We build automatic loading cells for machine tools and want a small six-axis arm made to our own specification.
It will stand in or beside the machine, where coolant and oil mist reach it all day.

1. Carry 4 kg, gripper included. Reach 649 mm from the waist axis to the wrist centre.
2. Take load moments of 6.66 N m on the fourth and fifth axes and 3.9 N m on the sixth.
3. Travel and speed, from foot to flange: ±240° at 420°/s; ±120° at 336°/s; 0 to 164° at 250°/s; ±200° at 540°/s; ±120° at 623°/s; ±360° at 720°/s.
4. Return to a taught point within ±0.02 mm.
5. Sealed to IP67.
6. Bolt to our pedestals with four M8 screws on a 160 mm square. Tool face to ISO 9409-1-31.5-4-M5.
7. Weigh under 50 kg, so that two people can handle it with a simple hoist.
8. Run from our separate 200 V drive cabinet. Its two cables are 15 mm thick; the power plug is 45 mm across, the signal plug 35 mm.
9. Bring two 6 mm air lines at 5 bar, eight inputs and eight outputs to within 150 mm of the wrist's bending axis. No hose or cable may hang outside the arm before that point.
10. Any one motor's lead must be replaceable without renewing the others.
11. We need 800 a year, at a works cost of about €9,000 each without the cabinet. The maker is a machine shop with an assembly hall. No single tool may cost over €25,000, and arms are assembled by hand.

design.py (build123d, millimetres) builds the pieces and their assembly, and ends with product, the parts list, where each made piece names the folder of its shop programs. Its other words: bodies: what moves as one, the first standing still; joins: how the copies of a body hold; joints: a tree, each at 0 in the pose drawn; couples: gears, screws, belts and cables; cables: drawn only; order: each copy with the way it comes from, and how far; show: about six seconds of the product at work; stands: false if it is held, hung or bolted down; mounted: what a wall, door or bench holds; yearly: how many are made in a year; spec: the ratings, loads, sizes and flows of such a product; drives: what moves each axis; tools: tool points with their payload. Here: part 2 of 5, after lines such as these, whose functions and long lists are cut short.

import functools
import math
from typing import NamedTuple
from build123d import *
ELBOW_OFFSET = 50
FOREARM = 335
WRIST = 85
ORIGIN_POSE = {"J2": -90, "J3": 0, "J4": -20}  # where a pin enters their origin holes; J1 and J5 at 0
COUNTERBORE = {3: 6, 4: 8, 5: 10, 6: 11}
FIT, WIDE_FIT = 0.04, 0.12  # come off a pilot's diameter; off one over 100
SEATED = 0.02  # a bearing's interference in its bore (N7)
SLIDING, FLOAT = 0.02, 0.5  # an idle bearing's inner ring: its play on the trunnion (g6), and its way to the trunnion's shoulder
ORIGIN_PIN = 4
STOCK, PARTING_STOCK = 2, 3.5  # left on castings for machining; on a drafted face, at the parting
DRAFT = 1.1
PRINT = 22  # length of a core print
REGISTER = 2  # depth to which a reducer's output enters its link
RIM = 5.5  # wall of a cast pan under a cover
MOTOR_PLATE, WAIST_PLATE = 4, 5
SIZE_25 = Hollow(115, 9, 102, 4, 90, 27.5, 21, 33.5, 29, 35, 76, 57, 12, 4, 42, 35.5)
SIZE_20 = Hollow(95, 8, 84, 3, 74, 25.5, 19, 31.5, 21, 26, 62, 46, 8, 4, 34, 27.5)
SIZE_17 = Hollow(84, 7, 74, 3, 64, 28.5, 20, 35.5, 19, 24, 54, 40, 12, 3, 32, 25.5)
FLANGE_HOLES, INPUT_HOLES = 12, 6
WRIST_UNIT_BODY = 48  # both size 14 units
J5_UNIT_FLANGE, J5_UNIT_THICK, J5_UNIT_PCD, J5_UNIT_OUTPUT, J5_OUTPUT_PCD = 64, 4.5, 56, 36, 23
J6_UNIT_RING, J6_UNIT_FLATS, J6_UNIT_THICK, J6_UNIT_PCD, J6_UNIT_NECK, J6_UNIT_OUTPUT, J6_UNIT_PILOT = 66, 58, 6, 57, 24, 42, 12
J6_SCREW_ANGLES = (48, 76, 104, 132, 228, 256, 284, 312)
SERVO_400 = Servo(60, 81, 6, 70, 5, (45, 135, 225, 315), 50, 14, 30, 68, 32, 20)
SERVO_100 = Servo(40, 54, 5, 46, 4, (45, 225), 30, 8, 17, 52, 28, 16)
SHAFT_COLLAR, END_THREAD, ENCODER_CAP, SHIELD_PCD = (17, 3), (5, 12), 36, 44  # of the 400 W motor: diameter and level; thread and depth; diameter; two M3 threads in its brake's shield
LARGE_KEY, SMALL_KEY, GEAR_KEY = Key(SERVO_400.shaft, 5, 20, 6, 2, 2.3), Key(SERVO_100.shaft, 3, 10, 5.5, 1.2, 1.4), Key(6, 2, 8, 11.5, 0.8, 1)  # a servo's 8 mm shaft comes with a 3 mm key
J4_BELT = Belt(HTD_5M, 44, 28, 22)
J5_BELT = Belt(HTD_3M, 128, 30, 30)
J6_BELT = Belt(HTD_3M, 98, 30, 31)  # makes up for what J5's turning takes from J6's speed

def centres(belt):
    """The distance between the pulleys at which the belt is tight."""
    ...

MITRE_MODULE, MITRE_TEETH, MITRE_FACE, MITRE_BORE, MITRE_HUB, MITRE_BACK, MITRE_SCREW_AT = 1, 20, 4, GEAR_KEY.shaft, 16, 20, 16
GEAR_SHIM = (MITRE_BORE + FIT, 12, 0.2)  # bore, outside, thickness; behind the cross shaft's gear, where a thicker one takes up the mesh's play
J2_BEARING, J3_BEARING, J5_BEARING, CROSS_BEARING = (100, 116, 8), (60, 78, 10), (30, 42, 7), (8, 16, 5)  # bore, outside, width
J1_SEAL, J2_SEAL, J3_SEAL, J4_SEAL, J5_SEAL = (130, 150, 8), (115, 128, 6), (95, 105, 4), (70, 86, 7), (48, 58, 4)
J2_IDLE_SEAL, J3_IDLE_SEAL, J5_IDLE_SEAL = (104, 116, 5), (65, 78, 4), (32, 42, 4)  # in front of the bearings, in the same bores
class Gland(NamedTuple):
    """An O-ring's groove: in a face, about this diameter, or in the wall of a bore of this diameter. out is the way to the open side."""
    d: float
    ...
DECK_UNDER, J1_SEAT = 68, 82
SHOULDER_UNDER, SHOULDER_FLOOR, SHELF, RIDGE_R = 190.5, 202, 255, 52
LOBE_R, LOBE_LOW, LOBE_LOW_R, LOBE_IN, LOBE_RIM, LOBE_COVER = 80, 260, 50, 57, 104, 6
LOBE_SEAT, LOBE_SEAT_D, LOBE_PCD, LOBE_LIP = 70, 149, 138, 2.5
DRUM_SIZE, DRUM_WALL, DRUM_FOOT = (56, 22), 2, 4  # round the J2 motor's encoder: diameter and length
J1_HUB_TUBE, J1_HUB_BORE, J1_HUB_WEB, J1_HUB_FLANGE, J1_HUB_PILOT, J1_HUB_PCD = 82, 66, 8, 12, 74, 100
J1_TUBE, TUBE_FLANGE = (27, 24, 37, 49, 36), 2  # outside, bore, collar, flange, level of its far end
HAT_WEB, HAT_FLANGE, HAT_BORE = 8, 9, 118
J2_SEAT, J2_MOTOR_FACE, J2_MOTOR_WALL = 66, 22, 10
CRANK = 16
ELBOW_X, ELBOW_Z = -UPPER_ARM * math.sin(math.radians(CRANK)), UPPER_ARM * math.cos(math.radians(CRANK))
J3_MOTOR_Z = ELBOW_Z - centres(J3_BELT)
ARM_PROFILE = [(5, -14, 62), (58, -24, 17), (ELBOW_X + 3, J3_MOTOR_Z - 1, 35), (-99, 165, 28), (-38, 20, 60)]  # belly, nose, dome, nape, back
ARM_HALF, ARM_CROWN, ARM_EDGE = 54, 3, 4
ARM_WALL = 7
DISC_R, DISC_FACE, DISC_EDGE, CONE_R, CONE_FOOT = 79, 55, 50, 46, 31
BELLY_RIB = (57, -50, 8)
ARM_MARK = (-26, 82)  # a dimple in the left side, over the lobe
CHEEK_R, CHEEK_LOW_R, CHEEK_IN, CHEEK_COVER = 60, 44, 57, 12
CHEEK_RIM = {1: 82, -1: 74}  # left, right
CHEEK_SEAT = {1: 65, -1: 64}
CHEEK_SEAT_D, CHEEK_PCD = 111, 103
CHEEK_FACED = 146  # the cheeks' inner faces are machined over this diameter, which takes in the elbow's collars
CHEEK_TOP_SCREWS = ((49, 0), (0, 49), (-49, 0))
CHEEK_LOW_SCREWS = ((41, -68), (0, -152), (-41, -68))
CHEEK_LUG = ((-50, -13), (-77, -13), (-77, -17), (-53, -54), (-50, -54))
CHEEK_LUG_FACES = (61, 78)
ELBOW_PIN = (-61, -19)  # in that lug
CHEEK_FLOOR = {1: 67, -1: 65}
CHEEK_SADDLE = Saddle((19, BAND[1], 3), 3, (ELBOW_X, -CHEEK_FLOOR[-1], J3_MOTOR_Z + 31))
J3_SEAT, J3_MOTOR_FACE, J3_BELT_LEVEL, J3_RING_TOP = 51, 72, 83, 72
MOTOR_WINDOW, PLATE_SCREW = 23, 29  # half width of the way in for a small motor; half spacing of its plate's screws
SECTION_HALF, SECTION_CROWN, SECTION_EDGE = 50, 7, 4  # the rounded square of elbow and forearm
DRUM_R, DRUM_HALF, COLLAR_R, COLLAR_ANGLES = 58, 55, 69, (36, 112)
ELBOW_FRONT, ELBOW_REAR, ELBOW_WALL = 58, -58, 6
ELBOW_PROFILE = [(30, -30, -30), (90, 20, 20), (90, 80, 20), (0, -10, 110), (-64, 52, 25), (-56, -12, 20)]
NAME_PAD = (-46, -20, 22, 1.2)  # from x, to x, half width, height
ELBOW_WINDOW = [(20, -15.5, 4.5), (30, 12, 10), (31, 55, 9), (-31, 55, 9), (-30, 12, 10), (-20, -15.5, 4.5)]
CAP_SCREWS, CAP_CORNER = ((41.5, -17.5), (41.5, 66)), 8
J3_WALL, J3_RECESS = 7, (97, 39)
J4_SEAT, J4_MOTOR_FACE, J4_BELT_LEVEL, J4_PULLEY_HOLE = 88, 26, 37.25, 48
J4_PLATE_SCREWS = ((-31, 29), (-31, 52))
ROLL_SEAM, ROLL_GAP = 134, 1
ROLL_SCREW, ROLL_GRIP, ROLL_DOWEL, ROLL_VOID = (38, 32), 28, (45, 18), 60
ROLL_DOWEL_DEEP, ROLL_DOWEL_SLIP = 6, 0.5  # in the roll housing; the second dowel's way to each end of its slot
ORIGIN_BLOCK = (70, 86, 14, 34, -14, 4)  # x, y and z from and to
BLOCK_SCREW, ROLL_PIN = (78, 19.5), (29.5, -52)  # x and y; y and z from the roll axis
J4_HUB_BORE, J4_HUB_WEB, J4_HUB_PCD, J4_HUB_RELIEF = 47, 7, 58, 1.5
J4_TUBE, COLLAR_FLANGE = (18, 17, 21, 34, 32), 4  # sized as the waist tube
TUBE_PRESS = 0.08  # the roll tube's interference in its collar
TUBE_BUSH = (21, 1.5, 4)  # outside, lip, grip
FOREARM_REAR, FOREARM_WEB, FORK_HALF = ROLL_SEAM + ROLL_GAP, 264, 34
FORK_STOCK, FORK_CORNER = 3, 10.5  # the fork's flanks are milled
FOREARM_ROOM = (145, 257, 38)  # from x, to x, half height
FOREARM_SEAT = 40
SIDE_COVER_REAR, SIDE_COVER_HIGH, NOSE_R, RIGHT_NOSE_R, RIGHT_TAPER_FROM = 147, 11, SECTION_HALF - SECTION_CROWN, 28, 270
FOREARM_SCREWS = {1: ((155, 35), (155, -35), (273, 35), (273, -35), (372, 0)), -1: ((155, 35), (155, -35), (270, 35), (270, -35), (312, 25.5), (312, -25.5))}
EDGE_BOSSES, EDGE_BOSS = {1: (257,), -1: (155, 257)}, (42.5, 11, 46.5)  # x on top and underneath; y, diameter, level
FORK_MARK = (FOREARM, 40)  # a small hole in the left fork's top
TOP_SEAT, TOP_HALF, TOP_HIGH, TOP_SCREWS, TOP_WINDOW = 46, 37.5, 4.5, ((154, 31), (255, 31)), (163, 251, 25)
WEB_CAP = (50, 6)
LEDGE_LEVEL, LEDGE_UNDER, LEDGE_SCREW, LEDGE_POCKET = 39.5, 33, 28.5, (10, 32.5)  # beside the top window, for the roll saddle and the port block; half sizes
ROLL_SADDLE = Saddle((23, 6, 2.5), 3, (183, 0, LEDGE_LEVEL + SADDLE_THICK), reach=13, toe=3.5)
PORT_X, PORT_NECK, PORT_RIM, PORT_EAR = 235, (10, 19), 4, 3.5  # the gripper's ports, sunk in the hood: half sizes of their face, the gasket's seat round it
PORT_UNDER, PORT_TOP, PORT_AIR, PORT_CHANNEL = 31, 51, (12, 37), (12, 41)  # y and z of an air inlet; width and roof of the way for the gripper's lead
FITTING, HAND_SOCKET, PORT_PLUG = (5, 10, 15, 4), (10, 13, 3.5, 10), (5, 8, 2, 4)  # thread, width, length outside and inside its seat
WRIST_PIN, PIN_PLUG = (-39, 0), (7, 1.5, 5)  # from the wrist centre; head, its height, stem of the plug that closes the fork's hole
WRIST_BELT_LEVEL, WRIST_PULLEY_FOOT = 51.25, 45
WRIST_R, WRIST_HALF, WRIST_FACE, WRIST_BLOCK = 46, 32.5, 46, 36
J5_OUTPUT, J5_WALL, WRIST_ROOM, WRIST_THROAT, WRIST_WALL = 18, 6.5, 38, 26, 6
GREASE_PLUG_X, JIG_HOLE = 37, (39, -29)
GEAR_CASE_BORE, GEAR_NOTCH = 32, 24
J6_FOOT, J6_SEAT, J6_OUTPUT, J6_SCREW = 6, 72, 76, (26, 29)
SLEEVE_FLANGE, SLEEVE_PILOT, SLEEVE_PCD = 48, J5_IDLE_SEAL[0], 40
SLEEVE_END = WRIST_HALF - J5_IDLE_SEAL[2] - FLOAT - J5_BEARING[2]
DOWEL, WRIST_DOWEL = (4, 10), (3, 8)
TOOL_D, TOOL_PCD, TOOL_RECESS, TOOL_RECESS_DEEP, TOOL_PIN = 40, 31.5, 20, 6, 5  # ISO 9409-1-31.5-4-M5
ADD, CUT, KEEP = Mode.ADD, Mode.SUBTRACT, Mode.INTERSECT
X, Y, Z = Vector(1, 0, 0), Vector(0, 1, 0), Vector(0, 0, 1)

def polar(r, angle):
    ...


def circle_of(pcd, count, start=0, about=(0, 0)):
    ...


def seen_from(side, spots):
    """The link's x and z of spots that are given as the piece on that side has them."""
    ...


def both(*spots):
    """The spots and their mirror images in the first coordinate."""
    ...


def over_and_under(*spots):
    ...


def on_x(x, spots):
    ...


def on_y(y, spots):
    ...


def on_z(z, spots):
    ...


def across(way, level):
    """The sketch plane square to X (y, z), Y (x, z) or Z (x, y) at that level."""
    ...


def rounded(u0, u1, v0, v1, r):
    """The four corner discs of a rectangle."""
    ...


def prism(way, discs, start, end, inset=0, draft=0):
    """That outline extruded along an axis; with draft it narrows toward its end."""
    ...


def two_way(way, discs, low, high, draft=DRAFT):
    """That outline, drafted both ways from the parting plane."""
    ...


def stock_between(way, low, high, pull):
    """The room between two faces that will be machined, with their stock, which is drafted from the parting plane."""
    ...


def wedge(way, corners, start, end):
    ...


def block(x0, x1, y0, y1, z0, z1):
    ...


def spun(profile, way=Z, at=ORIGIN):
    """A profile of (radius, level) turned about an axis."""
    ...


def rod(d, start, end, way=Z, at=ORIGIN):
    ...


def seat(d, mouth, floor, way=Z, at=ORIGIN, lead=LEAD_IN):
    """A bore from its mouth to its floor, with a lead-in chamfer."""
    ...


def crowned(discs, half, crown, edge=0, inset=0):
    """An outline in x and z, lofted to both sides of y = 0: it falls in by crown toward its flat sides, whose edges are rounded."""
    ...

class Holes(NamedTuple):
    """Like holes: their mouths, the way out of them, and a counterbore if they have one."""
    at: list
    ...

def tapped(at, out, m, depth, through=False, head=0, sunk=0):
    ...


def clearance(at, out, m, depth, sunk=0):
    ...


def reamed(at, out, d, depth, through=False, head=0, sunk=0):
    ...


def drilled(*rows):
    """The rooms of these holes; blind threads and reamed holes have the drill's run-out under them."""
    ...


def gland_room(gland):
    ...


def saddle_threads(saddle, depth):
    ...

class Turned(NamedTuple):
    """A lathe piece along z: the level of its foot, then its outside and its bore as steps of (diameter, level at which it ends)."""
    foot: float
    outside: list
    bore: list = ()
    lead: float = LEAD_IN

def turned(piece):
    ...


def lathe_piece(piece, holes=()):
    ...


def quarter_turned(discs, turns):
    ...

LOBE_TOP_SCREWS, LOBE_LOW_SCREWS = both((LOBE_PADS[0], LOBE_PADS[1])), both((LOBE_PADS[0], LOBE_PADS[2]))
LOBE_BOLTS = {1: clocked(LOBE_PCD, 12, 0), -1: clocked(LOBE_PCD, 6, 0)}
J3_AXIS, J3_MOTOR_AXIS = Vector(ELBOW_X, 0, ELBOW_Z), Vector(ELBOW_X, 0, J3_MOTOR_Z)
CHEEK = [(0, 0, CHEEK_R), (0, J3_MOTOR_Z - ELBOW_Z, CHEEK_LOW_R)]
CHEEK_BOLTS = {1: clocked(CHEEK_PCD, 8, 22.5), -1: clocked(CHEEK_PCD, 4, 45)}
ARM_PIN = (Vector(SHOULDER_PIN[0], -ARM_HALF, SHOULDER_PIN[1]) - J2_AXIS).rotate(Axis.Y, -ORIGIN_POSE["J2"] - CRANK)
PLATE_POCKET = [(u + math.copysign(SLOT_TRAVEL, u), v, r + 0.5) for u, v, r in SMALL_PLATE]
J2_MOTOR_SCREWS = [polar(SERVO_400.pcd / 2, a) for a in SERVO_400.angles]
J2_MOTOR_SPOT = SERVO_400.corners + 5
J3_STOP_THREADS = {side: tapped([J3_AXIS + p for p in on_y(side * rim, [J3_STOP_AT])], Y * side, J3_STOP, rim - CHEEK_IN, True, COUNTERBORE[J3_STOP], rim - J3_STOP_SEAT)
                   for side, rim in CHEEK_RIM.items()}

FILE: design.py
ARM_HOLES = [
    tapped(on_y(DISC_FACE, circle_of(SIZE_25.pcd, FLANGE_HOLES)), Y, 4, 11),
    tapped(on_y(J2_MOTOR_FACE + J2_MOTOR_WALL, J2_MOTOR_SCREWS), Y, 5, J2_MOTOR_WALL, True),
    *(tapped([J3_AXIS + p for p in on_y(side * CHEEK_SEAT[side], seen_from(side, CHEEK_BOLTS[side]))], Y * side, 4, CHEEK_SEAT[side] - CHEEK_IN, True) for side in (1, -1)),
    *(tapped([J3_AXIS + p for p in on_y(side * CHEEK_RIM[side], CHEEK_LOW_SCREWS)], Y * side, 4, 8.5) for side in (1, -1)),
    tapped([J3_MOTOR_AXIS + p for p in on_y(J3_MOTOR_FACE, both((PLATE_SCREW, 0)))], Y, 4, 9),
    saddle_threads(CHEEK_SADDLE, 5.3),
    reamed([ARM_PIN], -Y, ORIGIN_PIN, 5),
    reamed([J3_AXIS + p for p in on_y(CHEEK_LUG_FACES[1], [ELBOW_PIN])], Y, ORIGIN_PIN, CHEEK_LUG_FACES[1] - CHEEK_LUG_FACES[0], True),
    Holes(on_y(ARM_HALF, [ARM_MARK]), Y, 4, 1.5, through=False),
]
J2_BEARING_FLOOR = DISC_FACE - J2_IDLE_SEAL[2] - FLOAT - J2_BEARING[2]
DISC_GLAND, CHEEK_GLANDS = Gland(111, DISC_FACE, Y), {side: Gland(SIZE_20.flange, side * (CHEEK_IN + 3.5), Y * side, True, J3_AXIS) for side in (1, -1)}


def shifted(discs, at):
    return [(u + at.X, v + at.Z, r) for u, v, r in discs]


@functools.cache
def arm_outside():
    cheek = shifted(CHEEK, J3_AXIS)
    with BuildPart() as arm:
        add(crowned(ARM_PROFILE, ARM_HALF, ARM_CROWN, ARM_EDGE))
        add(rod(BELLY_RIB[2], -DISC_EDGE - 1, DISC_EDGE + 1, Y, (BELLY_RIB[0], 0, BELLY_RIB[1])))
        for side in (1, -1):
            with BuildSketch(Plane.XY):  # the dished disc that faces a lobe
                with BuildLine():
                    dish = RadiusArc((CONE_R, side * CONE_FOOT), (DISC_R + 1, side * DISC_EDGE), -side * 70)
                    Polyline(dish @ 1, (DISC_R + 1, side * (DISC_FACE + STOCK)), (0, side * (DISC_FACE + STOCK)), (0, side * CONE_FOOT), dish @ 0)
                make_face()
            revolve(axis=Axis.Y)
            add(prism(Y, cheek, side * CHEEK_IN, side * (CHEEK_RIM[side] + STOCK)))
            add(prism(Y, cheek, side * (CHEEK_IN - STOCK), side * CHEEK_IN) & rod(CHEEK_FACED - 4, -CHEEK_IN, CHEEK_IN, Y, J3_AXIS))  # stock
            add(prism(Y, cheek, side * (ARM_HALF - 6), side * (CHEEK_IN + 1), 1) & prism(Y, ARM_PROFILE, -100, 100, -1))  # where the cheek grows out of the arm
        add(wedge(Y, [(ELBOW_X + u, ELBOW_Z + v) for u, v in CHEEK_LUG], *CHEEK_LUG_FACES))
    return arm.part


@functools.cache
def arm_room():
    cheek, body = shifted(CHEEK, J3_AXIS), SIZE_25.body / 2
    window = shifted(rounded(-MOTOR_WINDOW, MOTOR_WINDOW, -MOTOR_WINDOW - 5, MOTOR_WINDOW, 7), J3_MOTOR_AXIS)
    throat = [window[0], *shifted(rounded(-MOTOR_WINDOW, MOTOR_WINDOW, -MOTOR_WINDOW, MOTOR_WINDOW, 16), J3_MOTOR_AXIS)[1:3], window[3]]  # rounder under the dome
    with BuildPart() as room:
        add(crowned(ARM_PROFILE, ARM_HALF - ARM_WALL, ARM_CROWN - 0.7, ARM_EDGE, ARM_WALL))
        add(spun([(0, J2_MOTOR_FACE - STOCK), (body + 3, J2_MOTOR_FACE - STOCK), (body + 5, 36), (body + 14, 41), (body + 14, DISC_FACE), (0, DISC_FACE)], Y), mode=CUT)  # the cup for the shoulder drive
        add(rod(J2_BEARING[1] + 14, -DISC_FACE, 3.5 - J2_BEARING_FLOOR, Y), mode=CUT)
        add(rod(12, 0, 10, Y, ARM_PIN), mode=CUT)
        add(rod(SERVO_400.pilot - 2 * STOCK, 0, DISC_FACE, Y))
        add(rod(SIZE_25.body - 2 * STOCK, J2_MOTOR_FACE + J2_MOTOR_WALL + STOCK, DISC_FACE + PRINT, Y))
        add(spun([(0, -DISC_FACE - PRINT), (J2_BEARING[1] / 2 - 3, -DISC_FACE - PRINT), (J2_BEARING[1] / 2 - 3, 1.5 - J2_BEARING_FLOOR), (body + 5, 6 - J2_BEARING_FLOOR), (0, 6 - J2_BEARING_FLOOR)], Y))
        for side in (1, -1):
            rim = CHEEK_RIM[side]
            bosses = [prism(Y, [(p.X, p.Z, 6.5), (p.X + 0.1 * (p.X - ELBOW_X), p.Z - 5 * (abs(p.X - ELBOW_X) < 1), 6.5)], side * CHEEK_IN, side * (rim + STOCK))
                      for p in (J3_AXIS + q for q in on_y(0, CHEEK_LOW_SCREWS))]
            if side > 0:
                bosses.append(block(ELBOW_X - 60, ELBOW_X + 60, CHEEK_IN, J3_MOTOR_FACE + STOCK, J3_MOTOR_Z - 12, J3_MOTOR_Z + 12))
            add(prism(Y, cheek, side * CHEEK_FLOOR[side], side * (rim + PRINT), RIM) - bosses)
            add(prism(Y, throat, side * 30, side * ARM_HALF))
            add(prism(Y, window, side * (ARM_HALF - 2), side * (rim + 1)))
            add(rod(SIZE_20.flange - 2 * STOCK, side * (CHEEK_IN - STOCK), side * (rim + 1), Y, J3_AXIS))
    return room.part


def make_upper_arm():
    with BuildPart() as arm:
        add(arm_outside())
        add(arm_room(), mode=CUT)
        for side in (1, -1):
            add(rod(2 * DISC_R + 6, side * DISC_FACE, side * (DISC_FACE + 2 * STOCK), Y), mode=CUT)
            add(prism(Y, shifted(CHEEK, J3_AXIS), side * CHEEK_RIM[side], side * (CHEEK_RIM[side] + 2 * STOCK), -3), mode=CUT)
            add(rod(CHEEK_SEAT_D, side * CHEEK_SEAT[side], side * (CHEEK_RIM[side] + 1), Y, J3_AXIS), mode=CUT)
            add(seat(SIZE_20.flange, side * CHEEK_SEAT[side], side * (CHEEK_IN - 1), Y, J3_AXIS), mode=CUT)
        add(rod(CHEEK_FACED, -CHEEK_IN, CHEEK_IN, Y, J3_AXIS), mode=CUT)
        add(seat(SIZE_25.body, DISC_FACE, J2_MOTOR_FACE + J2_MOTOR_WALL, Y), mode=CUT)
        add(rod(J2_MOTOR_SPOT, J2_MOTOR_FACE - 2 * STOCK, J2_MOTOR_FACE, Y), mode=CUT)
        add(seat(SERVO_400.pilot, J2_MOTOR_FACE, DISC_FACE, Y), mode=CUT)
        add(seat(J2_BEARING[1] - SEATED, -DISC_FACE, -J2_BEARING_FLOOR, Y), mode=CUT)
        add([gland_room(gland) for gland in (DISC_GLAND, *CHEEK_GLANDS.values())], mode=CUT)
        add(prism(Y, shifted(quarter_turned(PLATE_POCKET, 1), J3_MOTOR_AXIS), J3_MOTOR_FACE, CHEEK_RIM[1] + 1), mode=CUT)
        add(drilled(*ARM_HOLES, *J3_STOP_THREADS.values()), mode=CUT)
    return arm.part


# ---------------------------------------------------------------- elbow: sand casting, parted on y = 0

J4_AXIS = Vector(0, 0, ELBOW_OFFSET)
J4_MOTOR_Z = ELBOW_OFFSET - centres(J4_BELT)
J3_OUTPUT = J3_SEAT - SIZE_20.face
J3_BEARING_FLOOR = DRUM_HALF - J3_IDLE_SEAL[2] - FLOAT - J3_BEARING[2]
J4_PLATE_FACE = J4_MOTOR_FACE + MOTOR_PLATE
ROLL_SCREWS = both(ROLL_SCREW, (ROLL_SCREW[0], -ROLL_SCREW[1]))
ROLL_DOWELS = both(ROLL_DOWEL)
J4_RIB = (-SECTION_HALF, -24.5, 21, 58)  # y and z from and to
J4_RIB_FACE = [(-28.8, 20, 9), (-28.8, 54.5, 9)]
ELBOW_STEPS = [(J3_SEAL[1], DRUM_HALF - J3_SEAL[2]), J3_RECESS, (SIZE_20.body + 2, J3_OUTPUT + REGISTER), (SIZE_20.output, J3_OUTPUT)]  # diameter, floor
ELBOW_HOLES = [
    clearance(on_y(J3_OUTPUT, circle_of(SIZE_20.output_pcd, SIZE_20.output_holes)), Y, 4, J3_WALL),
    tapped([J4_AXIS + p for p in on_x(ELBOW_FRONT, ROLL_SCREWS)], X, 5, 8),
    reamed([J4_AXIS + p for p in on_x(ELBOW_FRONT, ROLL_DOWELS)], X, 4, 5),
    tapped(on_x(ELBOW_FRONT, J4_PLATE_SCREWS), X, 4, ELBOW_FRONT - J4_PLATE_FACE, True, 6, 17),
    tapped(on_x(ELBOW_REAR, both(*CAP_SCREWS)), -X, 4, 6.3),
    reamed([p.rotate(Axis.Y, 90 + CRANK - ORIGIN_POSE["J3"]) for p in on_y(DRUM_HALF, [ELBOW_PIN])], Y, ORIGIN_PIN, 5),
]


@functools.cache
def elbow_outside():
    with BuildPart() as elbow:
        add(crowned(ELBOW_PROFILE, SECTION_HALF, SECTION_CROWN, SECTION_EDGE))
        start, end, half, high = NAME_PAD
        add(crowned(ELBOW_PROFILE, SECTION_HALF, SECTION_CROWN, inset=-high) & block(start, end, -half, half, 70, 120))
        face = DRUM_HALF + STOCK
        add(spun([(0, -face), (DRUM_R - 1.5, -face), (DRUM_R - 0.4, 0), (DRUM_R - 1.5, face), (0, face)], Y))
        for side in (1, -1):
            add(rod(2 * COLLAR_R, side * (SECTION_HALF - 4), side * face, Y) & wedge(Y, [(0, 0), *(polar(100, a) for a in COLLAR_ANGLES)], -face, face))
        add(stock_between(X, ELBOW_REAR, ELBOW_FRONT, Y), mode=KEEP)
    return elbow.part


@functools.cache
def elbow_room():
    inner, wall = SECTION_HALF - ELBOW_WALL, J3_OUTPUT - J3_WALL - STOCK
    with BuildPart() as room:
        add(crowned(ELBOW_PROFILE, inner, SECTION_CROWN - 1.6, inset=ELBOW_WALL))
        add(rod(2 * (DRUM_R - ELBOW_WALL - 1), -inner, inner, Y))
        add(block(ELBOW_REAR + 11, ELBOW_FRONT - 11, -60, 60, -100, 200), mode=KEEP)
        add(spun([(0, wall), (44, wall), (45, 34), (DRUM_R - 4, 35), (DRUM_R - 4, 60), (0, 60)], Y), mode=CUT)  # round the elbow unit
        add(rod(J3_BEARING[1] + 14, -60, 2.5 - J3_BEARING_FLOOR, Y), mode=CUT)
        add(block(J4_PLATE_FACE - STOCK, ELBOW_FRONT, *J4_RIB), mode=CUT)
        for side in (1, -1):  # pads keep the upper threads of the roll housing blind
            add(block(ELBOW_FRONT - 13.5, ELBOW_FRONT, side * (ROLL_SCREW[0] - 7), side * SECTION_HALF, ELBOW_OFFSET + ROLL_SCREW[1] - 7, ELBOW_OFFSET + SECTION_HALF), mode=CUT)
        add(spun([(0, 0), (15, 0), (15, J3_OUTPUT + STOCK + REGISTER), (SIZE_20.body / 2 - 1, J3_OUTPUT + STOCK + REGISTER), (SIZE_20.body / 2 - 1, J3_RECESS[1] + STOCK),
                  (J3_RECESS[0] / 2 - STOCK, J3_RECESS[1] + STOCK), (J3_RECESS[0] / 2 - STOCK, DRUM_HALF + PRINT), (0, DRUM_HALF + PRINT)], Y))
        add(rod(J3_BEARING[1] - 6, -DRUM_HALF - PRINT, 0, Y))
        add(rod(J4_PULLEY_HOLE, 30, ELBOW_FRONT + PRINT, X, J4_AXIS))
        add(prism(X, ELBOW_WINDOW, ELBOW_REAR + 12, ELBOW_REAR - PRINT))
    return room.part


def make_elbow():
    with BuildPart() as elbow:
        add(elbow_outside())
        add(elbow_room(), mode=CUT)
        add(block(ELBOW_REAR, ELBOW_FRONT, -DRUM_HALF, DRUM_HALF, -100, 200), mode=KEEP)
        mouth = DRUM_HALF
        for d, floor in ELBOW_STEPS:
            add(seat(d, mouth, floor, Y), mode=CUT)
            mouth = floor
        add(rod(SIZE_20.output_pcd + 12, J3_OUTPUT - J3_WALL - 2 * STOCK, J3_OUTPUT - J3_WALL, Y), mode=CUT)
        add(seat(J3_BEARING[1] - SEATED, -DRUM_HALF, -J3_BEARING_FLOOR, Y), mode=CUT)
        add(prism(X, J4_RIB_FACE, J4_PLATE_FACE - 2 * STOCK, J4_PLATE_FACE), mode=CUT)
        add(drilled(*ELBOW_HOLES), mode=CUT)
    return elbow.part


# ---------------------------------------------------------------- roll housing: a length of extrusion, about the roll axis

ROLL_SECTION_R = (SECTION_HALF ** 2 + SECTION_CROWN ** 2) / (2 * SECTION_CROWN)
ROLL_CLEAR = SIZE_17.flange + 0.6
BLOCK_POCKET, BLOCK_SEAT = rounded(*ORIGIN_BLOCK[:4], 3), ORIGIN_BLOCK[5] - ELBOW_OFFSET
ROLL_HOLES = [
    tapped(on_x(ELBOW_FRONT, circle_of(SIZE_17.pcd, FLANGE_HOLES)), -X, 3, J4_SEAT - ELBOW_FRONT, True, COUNTERBORE[3], J4_SEAT - ELBOW_FRONT - 10),
    clearance(on_x(ROLL_SEAM, ROLL_SCREWS), X, 5, ROLL_SEAM - ELBOW_FRONT, ROLL_SEAM - ELBOW_FRONT - ROLL_GRIP),
    reamed(on_x(ELBOW_FRONT, ROLL_DOWELS[:1]), -X, DOWEL[0], ROLL_DOWEL_DEEP),
    tapped(on_z(BLOCK_SEAT, [BLOCK_SCREW]), -Z, 4, 7),
]
DOWEL_SLOT = [(ROLL_DOWELS[1][0] + side * ROLL_DOWEL_SLIP, ROLL_DOWELS[1][1], (DOWEL[0] + SLIDING) / 2) for side in (1, -1)]
ROLL_GLAND = Gland(86, ELBOW_FRONT, -X)


def roll_section():
    with BuildSketch() as section:
        Rectangle(2 * SECTION_HALF, 2 * SECTION_HALF + 2)
        for side in (1, -1):
            with Locations((0, side * (SECTION_HALF - ROLL_SECTION_R))):
                Circle(ROLL_SECTION_R, mode=KEEP)
        fillet(section.vertices(), SECTION_EDGE)
        Circle(ROLL_VOID / 2, mode=CUT)
    return section.face()


def make_roll_housing():
    """One dowel locates it in a reamed hole; the other clocks it in a slot that points at the first, so their distance may scatter."""
    with BuildPart() as housing:
        extrude(across(X, ELBOW_FRONT) * roll_section(), amount=ROLL_SEAM - ELBOW_FRONT, dir=X)
        add(seat(J4_SEAL[1], ROLL_SEAM, ROLL_SEAM - J4_SEAL[2], X), mode=CUT)
        add(rod(ROLL_CLEAR, J4_SEAT, ROLL_SEAM, X), mode=CUT)
        add(seat(SIZE_17.body, J4_SEAT, ELBOW_FRONT - 1, X), mode=CUT)
        add(prism(Z, BLOCK_POCKET, BLOCK_SEAT, -SECTION_HALF - 1), mode=CUT)
        add(prism(X, DOWEL_SLOT, ELBOW_FRONT, ELBOW_FRONT + ROLL_DOWEL_DEEP), mode=CUT)
        add(gland_room(ROLL_GLAND), mode=CUT)
        add(drilled(*ROLL_HOLES), mode=CUT)
    return housing.part


ORIGIN_BLOCK_HOLES = [clearance(on_z(ORIGIN_BLOCK[4], [BLOCK_SCREW]), -Z, 4, ORIGIN_BLOCK[5] - ORIGIN_BLOCK[4], 4),
                      reamed([J4_AXIS + p for p in on_x(ORIGIN_BLOCK[1], [ROLL_PIN])], X, ORIGIN_PIN, ORIGIN_BLOCK[1] - ORIGIN_BLOCK[0], True)]
ORIGIN_BLOCK_OUTLINE = [(u, v, r - FIT / 2) for u, v, r in BLOCK_POCKET]


def make_origin_block():
    """Sits in a pocket of the roll housing, and guides the origin pin into the forearm's rear face."""
    with BuildPart() as part:
        add(prism(Z, ORIGIN_BLOCK_OUTLINE, *ORIGIN_BLOCK[4:]))
        add(drilled(*ORIGIN_BLOCK_HOLES), mode=CUT)
    return part.part


# ---------------------------------------------------------------- forearm: sand casting, parted on z = 0

J5_AXIS = Vector(FOREARM, 0, 0)
WRIST_MOTOR_X = {1: FOREARM - centres(J5_BELT), -1: FOREARM - centres(J6_BELT)}  # pitch motor on the left, roll motor on the right
FOREARM_PANS = {
    1: [(SIDE_COVER_REAR + 7, 7 - NOSE_R, 7), (FOREARM, 0, NOSE_R), (SIDE_COVER_REAR + 7, NOSE_R - 7, 7)],
    -1: [(SIDE_COVER_REAR + 7, 7 - NOSE_R, 7), (RIGHT_TAPER_FROM, 20 - NOSE_R, 20), (FOREARM, 0, RIGHT_NOSE_R), (RIGHT_TAPER_FROM, NOSE_R - 20, 20), (SIDE_COVER_REAR + 7, NOSE_R - 7, 7)],
}
J5_SEATS = {1: (J5_UNIT_FLANGE + 0.5, WRIST_UNIT_BODY), -1: (SLEEVE_FLANGE + 0.5, SLEEVE_PILOT)}  # spot face, bore
J5_BOLTS = {1: circle_of(J5_UNIT_PCD, 6, 30), -1: circle_of(SLEEVE_PCD, 4, 45)}
FORK_GAP = rounded(FOREARM_WEB + 2, FOREARM + SECTION_HALF + 2 * FORK_CORNER, -FORK_HALF, FORK_HALF, FORK_CORNER)
TOP_OUTLINE = rounded(SIDE_COVER_REAR, FOREARM_WEB - 2, -TOP_HALF, TOP_HALF, 7)
TOP_FLAT = rounded(SIDE_COVER_REAR - 0.5, FOREARM_WEB + 8, -TOP_HALF - 7, TOP_HALF + 7, 8)
LEDGES = [ROLL_SADDLE.at[0], PORT_X]
LEDGE_POCKETS = [rounded(x - LEDGE_POCKET[0], x + LEDGE_POCKET[0], -LEDGE_POCKET[1], LEDGE_POCKET[1], 3.5) for x in LEDGES]
FOREARM_HOLES = [
    tapped(on_x(FOREARM_REAR + REGISTER, circle_of(J4_HUB_PCD, 6)), -X, 4, FOREARM_ROOM[0] - FOREARM_REAR - REGISTER, True),
    *(tapped([J5_AXIS + p for p in on_y(side * FOREARM_SEAT, J5_BOLTS[side])], Y * side, 3, FOREARM_SEAT - FORK_HALF, True) for side in (1, -1)),
    *(tapped(on_y(side * FOREARM_SEAT, over_and_under((WRIST_MOTOR_X[side], PLATE_SCREW))), Y * side, 4, FOREARM_SEAT - FORK_HALF, True) for side in (1, -1)),
    *(tapped(on_y(side * SECTION_HALF, FOREARM_SCREWS[side]), Y * side, 4, 8.5) for side in (1, -1)),
    tapped(on_z(LEDGE_LEVEL, over_and_under(*((x, LEDGE_SCREW) for x in LEDGES))), Z, 3, LEDGE_LEVEL - LEDGE_UNDER, True),
    tapped(on_z(TOP_SEAT, over_and_under(*TOP_SCREWS)), Z, 4, 6.6),
    reamed([p.rotate(Axis.X, -ORIGIN_POSE["J4"]) for p in on_x(FOREARM_REAR, [ROLL_PIN])], -X, ORIGIN_PIN, 5),
    reamed([J5_AXIS + p for p in on_y(FOREARM_SEAT + STOCK, [WRIST_PIN])], Y, ORIGIN_PIN, FOREARM_SEAT + STOCK - FORK_HALF + 1, True, PIN_PLUG[0] + 1, 1),
    Holes(on_z(TOP_SEAT, [FORK_MARK]), Z, 3, 3, through=False),
]
HUB_GLAND, FORK_GLANDS = Gland(66, FOREARM_REAR + REGISTER, -X), {side: Gland(J5_SEATS[side][1], side * (FOREARM_SEAT - 2.5), Y * side, True, J5_AXIS) for side in (1, -1)}

@functools.cache
def forearm_outside():
    with BuildPart() as forearm:
        half = SECTION_HALF + 2 * STOCK
        add(crowned([(FOREARM, 0, SECTION_HALF), (FOREARM_REAR - 20, 0, SECTION_HALF)], half, SECTION_CROWN * (half / SECTION_HALF) ** 2))
        y, d, level = EDGE_BOSS
        add([prism(Z, [(*spot, d / 2)], way * NOSE_R, way * level, draft=10) for way, row in EDGE_BOSSES.items() for spot in over_and_under(*((x, y) for x in row))])
        add(block(RIGHT_TAPER_FROM, 2 * FOREARM, -60, 0, -60, 60) - prism(Y, FOREARM_PANS[-1], -61, 1, -0.3), mode=CUT)
        for side in (1, -1):  # the fork's gap, with stock on its flanks, drafted from the parting plane
            add(prism(Z, rounded(FOREARM_WEB, 2 * FOREARM, FORK_STOCK - FORK_HALF, FORK_HALF - FORK_STOCK, 5), side * 60, 0, -60 * math.tan(math.radians(DRAFT)), DRAFT), mode=CUT)
        add(stock_between(Y, -SECTION_HALF, SECTION_HALF, Z), mode=KEEP)
        add(stock_between(X, FOREARM_REAR, 2 * FOREARM, Z), mode=KEEP)
    return forearm.part


@functools.cache
def forearm_room():
    start, end, high = FOREARM_ROOM
    corners = rounded(-FORK_HALF, FORK_HALF, -high, high, 2)
    with BuildPart() as room:
        add(prism(X, [(0, -5, high), *corners], start, end))
        add([rod(11, high - 2.8, high + 1, at=spot) for spot in over_and_under(*TOP_SCREWS)], mode=CUT)
        add([block(x - LEDGE_POCKET[0] - 2, x + LEDGE_POCKET[0] + 2, side * TOP_WINDOW[2], side * FORK_HALF, LEDGE_UNDER, high) for x in LEDGES for side in (1, -1)], mode=CUT)
        add(rod(J4_HUB_BORE, FOREARM_REAR - PRINT, start + 1, X))
        add(rod(WEB_CAP[0] - 2 * STOCK, end - 1, FOREARM_WEB + 12, X))
        add(prism(Z, rounded(*TOP_WINDOW[:2], -TOP_WINDOW[2], TOP_WINDOW[2], 8), high - 1, SECTION_HALF + PRINT))
        add(prism(Y, rounded(WRIST_MOTOR_X[1] - MOTOR_WINDOW, end - 0.5, -MOTOR_WINDOW, MOTOR_WINDOW, 7), -SECTION_HALF, SECTION_HALF))
        for side in (1, -1):
            bosses = [rod(12, side * FORK_HALF, side * (SECTION_HALF + 2 * STOCK), Y, p) for p in on_y(0, FOREARM_SCREWS[side])]
            add(prism(Y, FOREARM_PANS[side], side * (FOREARM_SEAT + STOCK), side * (SECTION_HALF + PRINT), RIM - 0.5) - bosses)
            add(rod(J5_SEATS[side][1] - 2 * STOCK, side * (FORK_HALF - 8), side * SECTION_HALF, Y, J5_AXIS))
    return room.part


def make_forearm():
    with BuildPart() as forearm:
        add(forearm_outside())
        add(forearm_room(), mode=CUT)
        add(block(FOREARM_REAR, 2 * FOREARM, -SECTION_HALF, SECTION_HALF, -60, 60), mode=KEEP)
        add(prism(Z, FORK_GAP, -60, 60), mode=CUT)
        add(seat(J4_SEAL[0], FOREARM_REAR, FOREARM_REAR + REGISTER, X), mode=CUT)
        add(rod(WEB_CAP[0], FOREARM_WEB + 2, FOREARM_WEB - WEB_CAP[1] + 1, X), mode=CUT)
        add(prism(Z, TOP_FLAT, TOP_SEAT, SECTION_HALF + 1), mode=CUT)
        add([prism(Z, pocket, LEDGE_LEVEL, SECTION_HALF) for pocket in LEDGE_POCKETS], mode=CUT)
        for side in (1, -1):
            spot, bore = J5_SEATS[side]
            add(rod(spot, side * FOREARM_SEAT, side * (SECTION_HALF + 1), Y, J5_AXIS), mode=CUT)
            add(seat(bore, side * FOREARM_SEAT, side * (FORK_HALF - 1), Y, J5_AXIS), mode=CUT)
            add(prism(Y, shifted(PLATE_POCKET, X * WRIST_MOTOR_X[side]), side * FOREARM_SEAT, side * (SECTION_HALF + 1)), mode=CUT)
        add([gland_room(gland) for gland in (HUB_GLAND, *FORK_GLANDS.values())], mode=CUT)
        add(drilled(*FOREARM_HOLES), mode=CUT)
    return forearm.part


AIR_WAY = 3  # drilled through the port block
PORT_FACE = rounded(PORT_X - PORT_NECK[0], PORT_X + PORT_NECK[0], -PORT_NECK[1], PORT_NECK[1], 2)
PORT_BODY, PORT_REAR = [(u, v, r + PORT_RIM) for u, v, r in PORT_FACE], PORT_X - PORT_NECK[0] - PORT_RIM
PORT_FLANGE = [*PORT_BODY[:2], (PORT_X, LEDGE_SCREW, PORT_EAR), *PORT_BODY[2:], (PORT_X, -LEDGE_SCREW, PORT_EAR)]
PORT_OUTLETS, PORT_INLETS = on_z(PORT_TOP, over_and_under((PORT_X, PORT_AIR[0]))), on_x(PORT_REAR, both(PORT_AIR))
PORT_HOLES = [
    clearance(on_z(LEDGE_LEVEL + PORT_EAR, over_and_under((PORT_X, LEDGE_SCREW))), Z, 3, PORT_EAR),
    tapped(on_z(PORT_TOP, [(PORT_X, 0)]), Z, HAND_SOCKET[0], PORT_TOP - PORT_CHANNEL[1], True),
    tapped(PORT_OUTLETS, Z, PORT_PLUG[0], 5), Holes(PORT_OUTLETS, Z, AIR_WAY, PORT_TOP - PORT_AIR[1] + 2, through=False),
    tapped(PORT_INLETS, -X, FITTING[0], 5), Holes(PORT_INLETS, -X, AIR_WAY, PORT_X - PORT_REAR + 2, through=False),
]


def make_port_block():
    """The gripper's two M5 air ports and its socket look out through the hood, so no hose or lead passes the forearm's seals; the casting takes their pull."""
    with BuildPart() as ports:
        add(prism(Z, PORT_BODY, PORT_UNDER, TOP_SEAT))
        add(prism(Z, PORT_FLANGE, LEDGE_LEVEL, LEDGE_LEVEL + PORT_EAR))
        add(prism(Z, PORT_FACE, TOP_SEAT, PORT_TOP))
        add(block(0, FOREARM, -PORT_CHANNEL[0] / 2, PORT_CHANNEL[0] / 2, 0, PORT_CHANNEL[1]), mode=CUT)
        for row in PORT_HOLES:
            add(drilled(row), mode=CUT)
    return ports.part


# ---------------------------------------------------------------- wrist: sand casting, parted on y = 0

WRIST_HOLLOW, WRIST_CORNER = math.sqrt((WRIST_R + 8) ** 2 - (WRIST_BLOCK + 8) ** 2) + 0.5, WRIST_FACE + PARTING_STOCK - 2
WRIST_OUTLINE = [(0, 0, WRIST_R), (WRIST_HOLLOW, -WRIST_BLOCK - 8, -8), (WRIST_CORNER, 2 - WRIST_BLOCK, 2), (WRIST_CORNER, WRIST_BLOCK - 2, 2), (WRIST_HOLLOW, WRIST_BLOCK + 8, -8)]
WRIST_STEPS = {
    1: [(J5_SEAL[1], WRIST_HALF - J5_SEAL[2]), (WRIST_UNIT_BODY + 2, J5_OUTPUT + REGISTER), (J5_UNIT_OUTPUT, J5_OUTPUT)],
    -1: [(J5_BEARING[1] - SEATED, -SLEEVE_END), (WRIST_ROOM, J5_OUTPUT - J5_WALL)],
    0: [(WRIST_UNIT_BODY, WRIST_FACE - 3), (WRIST_THROAT, 13)],
}
J6_SCREWS = both(J6_SCREW, (J6_SCREW[0], -J6_SCREW[1]))
J5_DOWELS = circle_of(J5_OUTPUT_PCD, 2)
J6_UNIT_SCREWS = [polar(J6_UNIT_PCD / 2, a) for a in J6_SCREW_ANGLES]
WRIST_HOLES = [
    clearance(on_y(J5_OUTPUT - J5_WALL, circle_of(J5_OUTPUT_PCD, 6, 30)), -Y, 3, J5_WALL, 3.5),
    reamed(on_y(WRIST_HALF, [WRIST_PIN]), Y, ORIGIN_PIN, 5),
    tapped(on_x(WRIST_FACE, J6_SCREWS), X, 4, 9.5),
    tapped(on_z(WRIST_BLOCK, [(GREASE_PLUG_X, 0)]), Z, 6, WRIST_BLOCK - WRIST_THROAT / 2 + 0.5, True),
    reamed(on_y(J5_OUTPUT, J5_DOWELS), Y, WRIST_DOWEL[0], J5_WALL + STOCK, True),
    Holes(on_y(WRIST_HALF, [JIG_HOLE]), Y, 4, 2, through=False),
]
WRIST_GLAND, FLANGE_GLAND = Gland(55, WRIST_FACE, X), Gland(WRIST_UNIT_BODY, J6_SEAT - 14, X, True)
WRIST_CORES = {1: (WRIST_UNIT_BODY + 2 - 2 * STOCK, 10), -1: WRIST_ROOM - 2 * STOCK, 0: WRIST_THROAT - 2 * STOCK}  # diameters as cast


@functools.cache
def wrist_outside():
    return two_way(Y, WRIST_OUTLINE, -WRIST_HALF - STOCK, WRIST_HALF + STOCK)


@functools.cache
def wrist_room():
    inner, side, wall, ledge = WRIST_R - WRIST_WALL, WRIST_HALF - WRIST_WALL - 1, J5_OUTPUT - J5_WALL - STOCK, J5_OUTPUT + REGISTER + STOCK
    boss, cup, shoulder = J5_BEARING[1] / 2 + 5, WRIST_UNIT_BODY / 2 + WRIST_WALL, 3 - SLEEVE_END
    right, (left, neck) = WRIST_CORES[-1] / 2, (d / 2 for d in WRIST_CORES[1])
    with BuildPart() as room:
        add(spun([(0, -WRIST_HALF - PRINT), (right, -WRIST_HALF - PRINT), (right, shoulder), (boss - 1, shoulder), (boss + 2, -side), (inner - 3, -side), (inner, 3 - side),
                  (inner, side - 4), (inner - 3, side - 1), (cup + 3, side - 1), (cup, 16), (cup - 7, wall), (neck, wall), (neck, ledge), (left, ledge), (left, WRIST_HALF + PRINT), (0, WRIST_HALF + PRINT)], Y))
        add(block(WRIST_STEPS[0][0][1] - WRIST_WALL + 1, 2 * WRIST_R, -side, side, -WRIST_R, WRIST_R), mode=CUT)  # behind the flange housing's seat
        half = WRIST_THROAT / 2 + WRIST_WALL - 1
        add(prism(X, rounded(-half, half, -half, half, 3), half / 2, WRIST_FACE) - rod(WRIST_CORES[-1] - 1, -WRIST_HALF, WRIST_HALF, Y), mode=CUT)  # the throat's wall, up to the gear case
        add(rod(12, 0, WRIST_BLOCK, at=(GREASE_PLUG_X, 0)), mode=CUT)
        add(rod(WRIST_CORES[0], WRIST_STEPS[0][1][1] - 1, WRIST_FACE + PARTING_STOCK + PRINT, X))
    return room.part


def make_wrist_housing():
    with BuildPart() as wrist:
        add(wrist_outside())
        add(wrist_room(), mode=CUT)
        add(block(-2 * WRIST_R, WRIST_FACE, -WRIST_HALF, WRIST_HALF, -2 * WRIST_R, 2 * WRIST_R), mode=KEEP)
        for side, way, mouth in ((1, Y, WRIST_HALF), (-1, Y, -WRIST_HALF), (0, X, WRIST_FACE)):
            for d, floor in WRIST_STEPS[side]:
                add(seat(d, mouth, floor, way), mode=CUT)
                mouth = floor
        add(gland_room(WRIST_GLAND), mode=CUT)
        add(drilled(*WRIST_HOLES), mode=CUT)
    return wrist.part


J6_FOOT_OUTLINE = rounded(-WRIST_HALF, WRIST_HALF, -WRIST_BLOCK, WRIST_BLOCK, 3)
J6_HOUSING_HOLES = [clearance(on_x(WRIST_FACE + J6_FOOT, J6_SCREWS), X, 4, J6_FOOT), tapped(on_x(J6_SEAT, J6_UNIT_SCREWS), X, 3, 8.5)]


def flatted_ring():
    with BuildSketch() as ring:
        Circle(J6_UNIT_RING / 2)
        Rectangle(J6_UNIT_FLATS, 2 * J6_UNIT_RING, mode=KEEP)
    return ring.face()


def make_flange_housing():
    with BuildPart() as housing:
        add(prism(X, J6_FOOT_OUTLINE, WRIST_FACE, WRIST_FACE + J6_FOOT))
        extrude(across(X, WRIST_FACE) * flatted_ring(), amount=J6_SEAT - WRIST_FACE, dir=X)
        add(seat(WRIST_UNIT_BODY, J6_SEAT, WRIST_FACE - 1, X), mode=CUT)
        add(gland_room(FLANGE_GLAND), mode=CUT)
        add(drilled(*J6_HOUSING_HOLES), mode=CUT)
    return housing.part


# ---------------------------------------------------------------- lathe pieces; their levels are those of the link, along the joint's axis

def on_output(unit, level, web, way=Z):
    """The screw holes of a hub on a reducer's output."""
    return clearance(on_z(level + web, circle_of(unit.output_pcd, unit.output_holes)), way, unit.output_screw, web)


def tube_screws(sizes, level):
    """Two, between the screws of the hub that holds a cable tube."""
    return on_z(level, circle_of(sizes[3] - COUNTERBORE[3], 2, 15))


J1_OUTPUT, J2_OUTPUT, J4_OUTPUT = J1_SEAT + SIZE_25.face, J2_SEAT + SIZE_25.face, J4_SEAT + SIZE_17.face
J1_INPUT, J2_INPUT, J3_INPUT, J4_INPUT = J1_SEAT - SIZE_25.tail, J2_SEAT - SIZE_25.tail, J3_SEAT + SIZE_20.tail, J4_SEAT - SIZE_17.tail

WAIST_HUB = Turned(J1_OUTPUT - REGISTER, [(J1_HUB_TUBE, SHOULDER_UNDER - J1_HUB_FLANGE), (J1_SEAL[0], SHOULDER_UNDER), (J1_HUB_PILOT - FIT, SHOULDER_UNDER + 3)],
                   [(SIZE_25.output, J1_OUTPUT), (J1_TUBE[2], J1_OUTPUT + J1_HUB_WEB), (J1_HUB_BORE, SHOULDER_UNDER + 3)])
WAIST_HUB_HOLES = [on_output(SIZE_25, J1_OUTPUT, J1_HUB_WEB), clearance(on_z(SHOULDER_UNDER - J1_HUB_FLANGE, circle_of(J1_HUB_PCD, 8, 22.5)), -Z, 6, J1_HUB_FLANGE),
                   tapped(tube_screws(J1_TUBE, J1_OUTPUT + J1_HUB_WEB), Z, 3, J1_HUB_WEB, True)]


def make_waist_hub():
    """Carries the shoulder on the waist reducer; the waist seal runs on its flange."""
    return lathe_piece(WAIST_HUB, WAIST_HUB_HOLES)


def tube_holder(sizes, output, web, thick):
    """The outside of what holds a cable tube in its hub, and its screw holes."""
    top = output + web + thick
    return [(sizes[2] - WIDE_FIT, output + web), (sizes[3], top)], clearance(tube_screws(sizes, top), Z, 3, thick)


WAIST_HOLDER, WAIST_TUBE_HOLES = tube_holder(J1_TUBE, J1_OUTPUT, J1_HUB_WEB, TUBE_FLANGE)
WAIST_TUBE = Turned(J1_TUBE[4], [(J1_TUBE[0], J1_OUTPUT + REGISTER), *WAIST_HOLDER], [(J1_TUBE[1], WAIST_HOLDER[-1][1])], 0.4)
ROLL_HOLDER, ROLL_COLLAR_HOLES = tube_holder(J4_TUBE, J4_OUTPUT, J4_HUB_WEB, COLLAR_FLANGE)
COLLAR_TOP = ROLL_HOLDER[-1][1]
ROLL_TUBE_END = COLLAR_TOP + TUBE_BUSH[2]
ROLL_COLLAR = Turned(J4_OUTPUT + REGISTER, ROLL_HOLDER, [(J4_TUBE[0] - TUBE_PRESS, COLLAR_TOP)])


def make_waist_tube():
    """Keeps the harness off the waist reducer's spinning bore."""
    return lathe_piece(WAIST_TUBE, [WAIST_TUBE_HOLES])


def make_roll_tube():
    """Keeps the harness off the roll reducer's spinning bore; thin steel, to leave it room to twist."""
    with BuildPart() as tube:
        add(rod(J4_TUBE[0], J4_TUBE[4], ROLL_TUBE_END))
        add(rod(J4_TUBE[1], J4_TUBE[4], ROLL_TUBE_END), mode=CUT)
    return tube.part


def make_roll_collar():
    """Holds the roll tube in the hub; the tube is pressed in, which keeps it true to the spinning bore, and its front bush lies against the collar's face."""
    return lathe_piece(ROLL_COLLAR, [ROLL_COLLAR_HOLES])


LOOP_DRUM = Turned(0, [DRUM_SIZE], [(ENCODER_CAP + 1, DRUM_FOOT), (DRUM_SIZE[0] - 2 * DRUM_WALL, DRUM_SIZE[1])])
LOOP_DRUM_HOLES = clearance(on_z(DRUM_FOOT, circle_of(SHIELD_PCD, 2, 90)), Z, 3, DRUM_FOOT)


def make_loop_drum():
    """Stands on the shoulder motor's brake, clear of its encoder; the harness's spiral closes onto it."""
    return lathe_piece(LOOP_DRUM, [LOOP_DRUM_HOLES])


SEAL_RING = Turned(DISC_FACE, [(J2_SEAL[0], J2_SEAT)], [(SIZE_25.body, J2_SEAT)])
SEAL_RING_HOLES = [clearance(on_z(J2_SEAT, circle_of(SIZE_25.pcd, FLANGE_HOLES)), Z, 4, J2_SEAT - DISC_FACE)]


def make_seal_ring():
    """Lies between the arm and the shoulder reducer's flange; the left lobe's seal runs on it."""
    return lathe_piece(SEAL_RING, SEAL_RING_HOLES)


LOBE_FLANGE = LOBE_SEAT + HAT_FLANGE


def lobe_flange_holes(side):
    """On the right the screws' heads are sunk, since the harness slides over them."""
    return [clearance(on_z(LOBE_FLANGE, LOBE_BOLTS[side]), Z, 4, HAT_FLANGE, 4.5 * (side < 0)), tapped(on_z(LOBE_FLANGE, LOBE_TOP_SCREWS), Z, 4, HAT_FLANGE, True)]


OUTPUT_CUP = Turned(J2_SEAT, [(J2_SEAL[1] - WIDE_FIT, LOBE_SEAT), (LOBE_SEAT_D - 1, LOBE_FLANGE), (J2_SEAL[1], J2_OUTPUT + HAT_WEB)],
                    [(HAT_BORE, J2_OUTPUT - REGISTER), (SIZE_25.output, J2_OUTPUT), (SIZE_25.shaft + 5, J2_OUTPUT + HAT_WEB)])
OUTPUT_CUP_HOLES = [*lobe_flange_holes(1), on_output(SIZE_25, J2_OUTPUT, HAT_WEB)]


def make_output_cup():
    """Holds the shoulder reducer's output fast to the left lobe, so that the reducer's housing turns with the arm."""
    return lathe_piece(OUTPUT_CUP, OUTPUT_CUP_HOLES)


SHOULDER_TRUNNION = Turned(J2_BEARING_FLOOR, [(J2_BEARING[0] - SLIDING, DISC_FACE - J2_IDLE_SEAL[2]), (J2_IDLE_SEAL[0], LOBE_IN + LOBE_LIP + 0.5), (J2_SEAL[1] - WIDE_FIT, LOBE_SEAT), (LOBE_SEAT_D - 1, LOBE_FLANGE)],
                           [(J2_BEARING[0] - 8, LOBE_SEAT - 7), (J2_BEARING[0] + 8, LOBE_FLANGE)])
SHOULDER_TRUNNION_HOLES = lobe_flange_holes(-1)


def make_shoulder_trunnion():
    """Carries the arm's right side, whose bearing floats and whose seal runs on it; the motor's tail and the harness pass through it."""
    return lathe_piece(SHOULDER_TRUNNION, SHOULDER_TRUNNION_HOLES)


COUPLING_WEB, COUPLING_NOSE, COUPLING_END = 4, 24, J2_MOTOR_FACE + SERVO_400.reach + 1
END_WASHER = (22, 3)
COUPLING = Turned(J2_MOTOR_FACE + SHAFT_COLLAR[1], [(COUPLING_NOSE, J2_INPUT - COUPLING_WEB), (SIZE_25.input + 1, J2_INPUT), (SIZE_25.bore - FIT, COUPLING_END)], [(SERVO_400.shaft + FIT, COUPLING_END)])
COUPLING_HOLES = [clearance(on_z(J2_INPUT - COUPLING_WEB, circle_of(SIZE_25.input_pcd, INPUT_HOLES)), -Z, 3, COUPLING_WEB)]


def keyway(key, start, end):
    return block(0, key.shaft / 2 + key.way, -(key.side + FIT) / 2, (key.side + FIT) / 2, start, end)


def key_outline(key, over=0):
    return [(0, key.start + along, (key.side + over) / 2) for along in (key.side / 2, key.long - key.side / 2)]


def key_seat(key):
    return prism(X, key_outline(key), key.top - key.side, key.top)


def make_motor_coupling():
    """Slides onto the motor's keyed shaft and is drawn against its collar by an end screw; so the motor's two bearings alone carry the wave generator."""
    with BuildPart() as coupling:
        add(lathe_piece(COUPLING, COUPLING_HOLES))
        add(keyway(LARGE_KEY, 0, J2_SEAT), mode=CUT)
    return coupling.part


ELBOW_RING = Turned(J3_SEAT, [(SIZE_20.flange - FIT, CHEEK_SEAT[1]), (CHEEK_SEAT_D - 1, J3_RING_TOP)], [(SIZE_20.body, J3_RING_TOP)])
ELBOW_RING_HOLES = [clearance(on_z(J3_RING_TOP, CHEEK_BOLTS[1]), Z, 4, J3_RING_TOP - CHEEK_SEAT[1]), tapped(on_z(J3_RING_TOP, CHEEK_TOP_SCREWS), Z, 4, 9),
                    tapped(on_z(J3_SEAT, circle_of(SIZE_20.pcd, FLANGE_HOLES)), -Z, 3, 9)]


def make_elbow_ring():
    """Holds the elbow reducer in the left cheek; the elbow's seal runs on it."""
    return lathe_piece(ELBOW_RING, ELBOW_RING_HOLES)


ELBOW_TRUNNION = Turned(J3_BEARING_FLOOR, [(J3_BEARING[0] - SLIDING, DRUM_HALF - J3_IDLE_SEAL[2]), (J3_IDLE_SEAL[0], CHEEK_IN), (SIZE_20.flange - FIT, CHEEK_SEAT[-1]), (CHEEK_SEAT_D - 1, CHEEK_RIM[-1])],
                        [(J3_BEARING[0] - 8, CHEEK_SEAT[-1] - 2), (J3_BEARING[0] + 12, CHEEK_RIM[-1])])
ELBOW_TRUNNION_HOLES = [clearance(on_z(CHEEK_RIM[-1], CHEEK_BOLTS[-1]), Z, 4, CHEEK_RIM[-1] - CHEEK_SEAT[-1]), tapped(on_z(CHEEK_RIM[-1], CHEEK_TOP_SCREWS), Z, 4, 6.3)]
HARNESS_CHANNEL, CHANNEL_FLOOR = rounded(-16, 16, -64, -24, 6), CHEEK_SEAT[-1] + 3


def make_elbow_trunnion():
    """Carries the elbow's right side, whose bearing floats and whose seal runs on it; the harness comes in along a channel in its flange."""
    with BuildPart() as trunnion:
        add(lathe_piece(ELBOW_TRUNNION, ELBOW_TRUNNION_HOLES))
        add(prism(Z, HARNESS_CHANNEL, CHANNEL_FLOOR, CHEEK_RIM[-1]), mode=CUT)
    return trunnion.part


ROLL_HUB_END = FOREARM_REAR + REGISTER
ROLL_HUB = Turned(J4_OUTPUT - REGISTER, [(J4_SEAL[0] - FIT, ROLL_HUB_END)],
                  [(SIZE_17.output, J4_OUTPUT), (J4_TUBE[3] - 1, J4_OUTPUT + J4_HUB_RELIEF), (J4_TUBE[2], J4_OUTPUT + J4_HUB_WEB), (J4_HUB_BORE, ROLL_HUB_END)])
ROLL_HUB_HOLES = [on_output(SIZE_17, J4_OUTPUT, J4_HUB_WEB), clearance(on_z(ROLL_HUB.foot, circle_of(J4_HUB_PCD, 6)), -Z, 4, ROLL_HUB_END - ROLL_HUB.foot, 8),
                  tapped(tube_screws(J4_TUBE, J4_OUTPUT + J4_HUB_WEB), Z, 3, J4_HUB_WEB - J4_HUB_RELIEF, True)]


def make_roll_hub():
    """Carries the forearm on the roll reducer; the roll seal runs on its hard anodised outside."""
    return lathe_piece(ROLL_HUB, ROLL_HUB_HOLES)


SLEEVE_TOP = FOREARM_SEAT + J5_UNIT_THICK
CROSS_SEAT = CROSS_BEARING[1] + SLIDING  # the small bearings' thin outer rings slide in and are set in retaining compound
SLEEVE = Turned(SLEEVE_END, [(J5_BEARING[0] - SLIDING, WRIST_HALF - J5_IDLE_SEAL[2]), (SLEEVE_PILOT - FIT / 2, FOREARM_SEAT), (SLEEVE_FLANGE, SLEEVE_TOP)],
                [(CROSS_SEAT, SLEEVE_END + CROSS_BEARING[2]), (CROSS_BEARING[1] - 2, WRIST_PULLEY_FOOT - CROSS_BEARING[2]), (CROSS_SEAT, SLEEVE_TOP)], 0.3)
SLEEVE_HOLES = [clearance(on_z(SLEEVE_TOP, J5_BOLTS[-1]), Z, 3, J5_UNIT_THICK)]


def make_wrist_sleeve():
    """The wrist's right trunnion, on which its bearing floats; the cross shaft runs inside it, in two small bearings."""
    return lathe_piece(SLEEVE, SLEEVE_HOLES)


SHAFT_END = FOREARM_SEAT + SERVO_100.reach
CROSS_SHAFT = Turned(MITRE_BACK - 10, [(MITRE_BORE - FIT / 2, MITRE_BACK + GEAR_SHIM[2]), (CROSS_BEARING[0] + 2, SLEEVE_END), (CROSS_BEARING[0], SHAFT_END)], lead=0.3)
PULLEY_KEY = SMALL_KEY._replace(start=FOREARM_SEAT + SMALL_KEY.start)  # in line with the key of the motor's pulley
CROSS_KEYS = [GEAR_KEY, PULLEY_KEY]


def make_cross_shaft():
    with BuildPart() as shaft:
        add(turned(CROSS_SHAFT))
        add([key_seat(key) for key in CROSS_KEYS], mode=CUT)
    return shaft.part


GEAR_CASE = Turned(J5_WALL - J5_OUTPUT, [(WRIST_ROOM - FIT, SLEEVE_END - FLOAT)], [(GEAR_CASE_BORE, SLEEVE_END - FLOAT)])
GEAR_CASE_NOTCH = [(0, 0, GEAR_NOTCH / 2), (0, GEAR_CASE.foot - 1, GEAR_NOTCH / 2)]


def make_gear_case():
    """Shuts the mitre gears off from the wrist's cast hollow, in a pocket of 25 cm3 that takes 10 g of grease.
    A shot from the grease plug has no way but along the throat and through the notch, onto the flange unit's gear and the mesh."""
    with BuildPart() as case:
        add(turned(GEAR_CASE))
        add(prism(X, GEAR_CASE_NOTCH, 0, WRIST_ROOM), mode=CUT)
    return case.part


TOOL_FLANGE = Turned(J6_OUTPUT, [(TOOL_D - FIT / 2, WRIST)], [(J6_UNIT_PILOT, WRIST - TOOL_RECESS_DEEP), (TOOL_RECESS, WRIST)])
TOOL_FIXING, TOOL_DOWEL = [polar(TOOL_PCD / 2, a) for a in (20, 160, 200, 340)], polar(TOOL_PCD / 2, 270)
TOOL_FLANGE_HOLES = [clearance(on_z(WRIST, TOOL_FIXING), Z, 3, WRIST - J6_OUTPUT, 4), tapped(on_z(WRIST, circle_of(TOOL_PCD, 4, 45)), Z, 5, WRIST - J6_OUTPUT, True),
                     reamed(on_z(WRIST, [polar(TOOL_PCD / 2, 90)]), Z, TOOL_PIN, 6), reamed(on_z(WRIST, [TOOL_DOWEL]), Z, DOWEL[0], WRIST - J6_OUTPUT, True)]
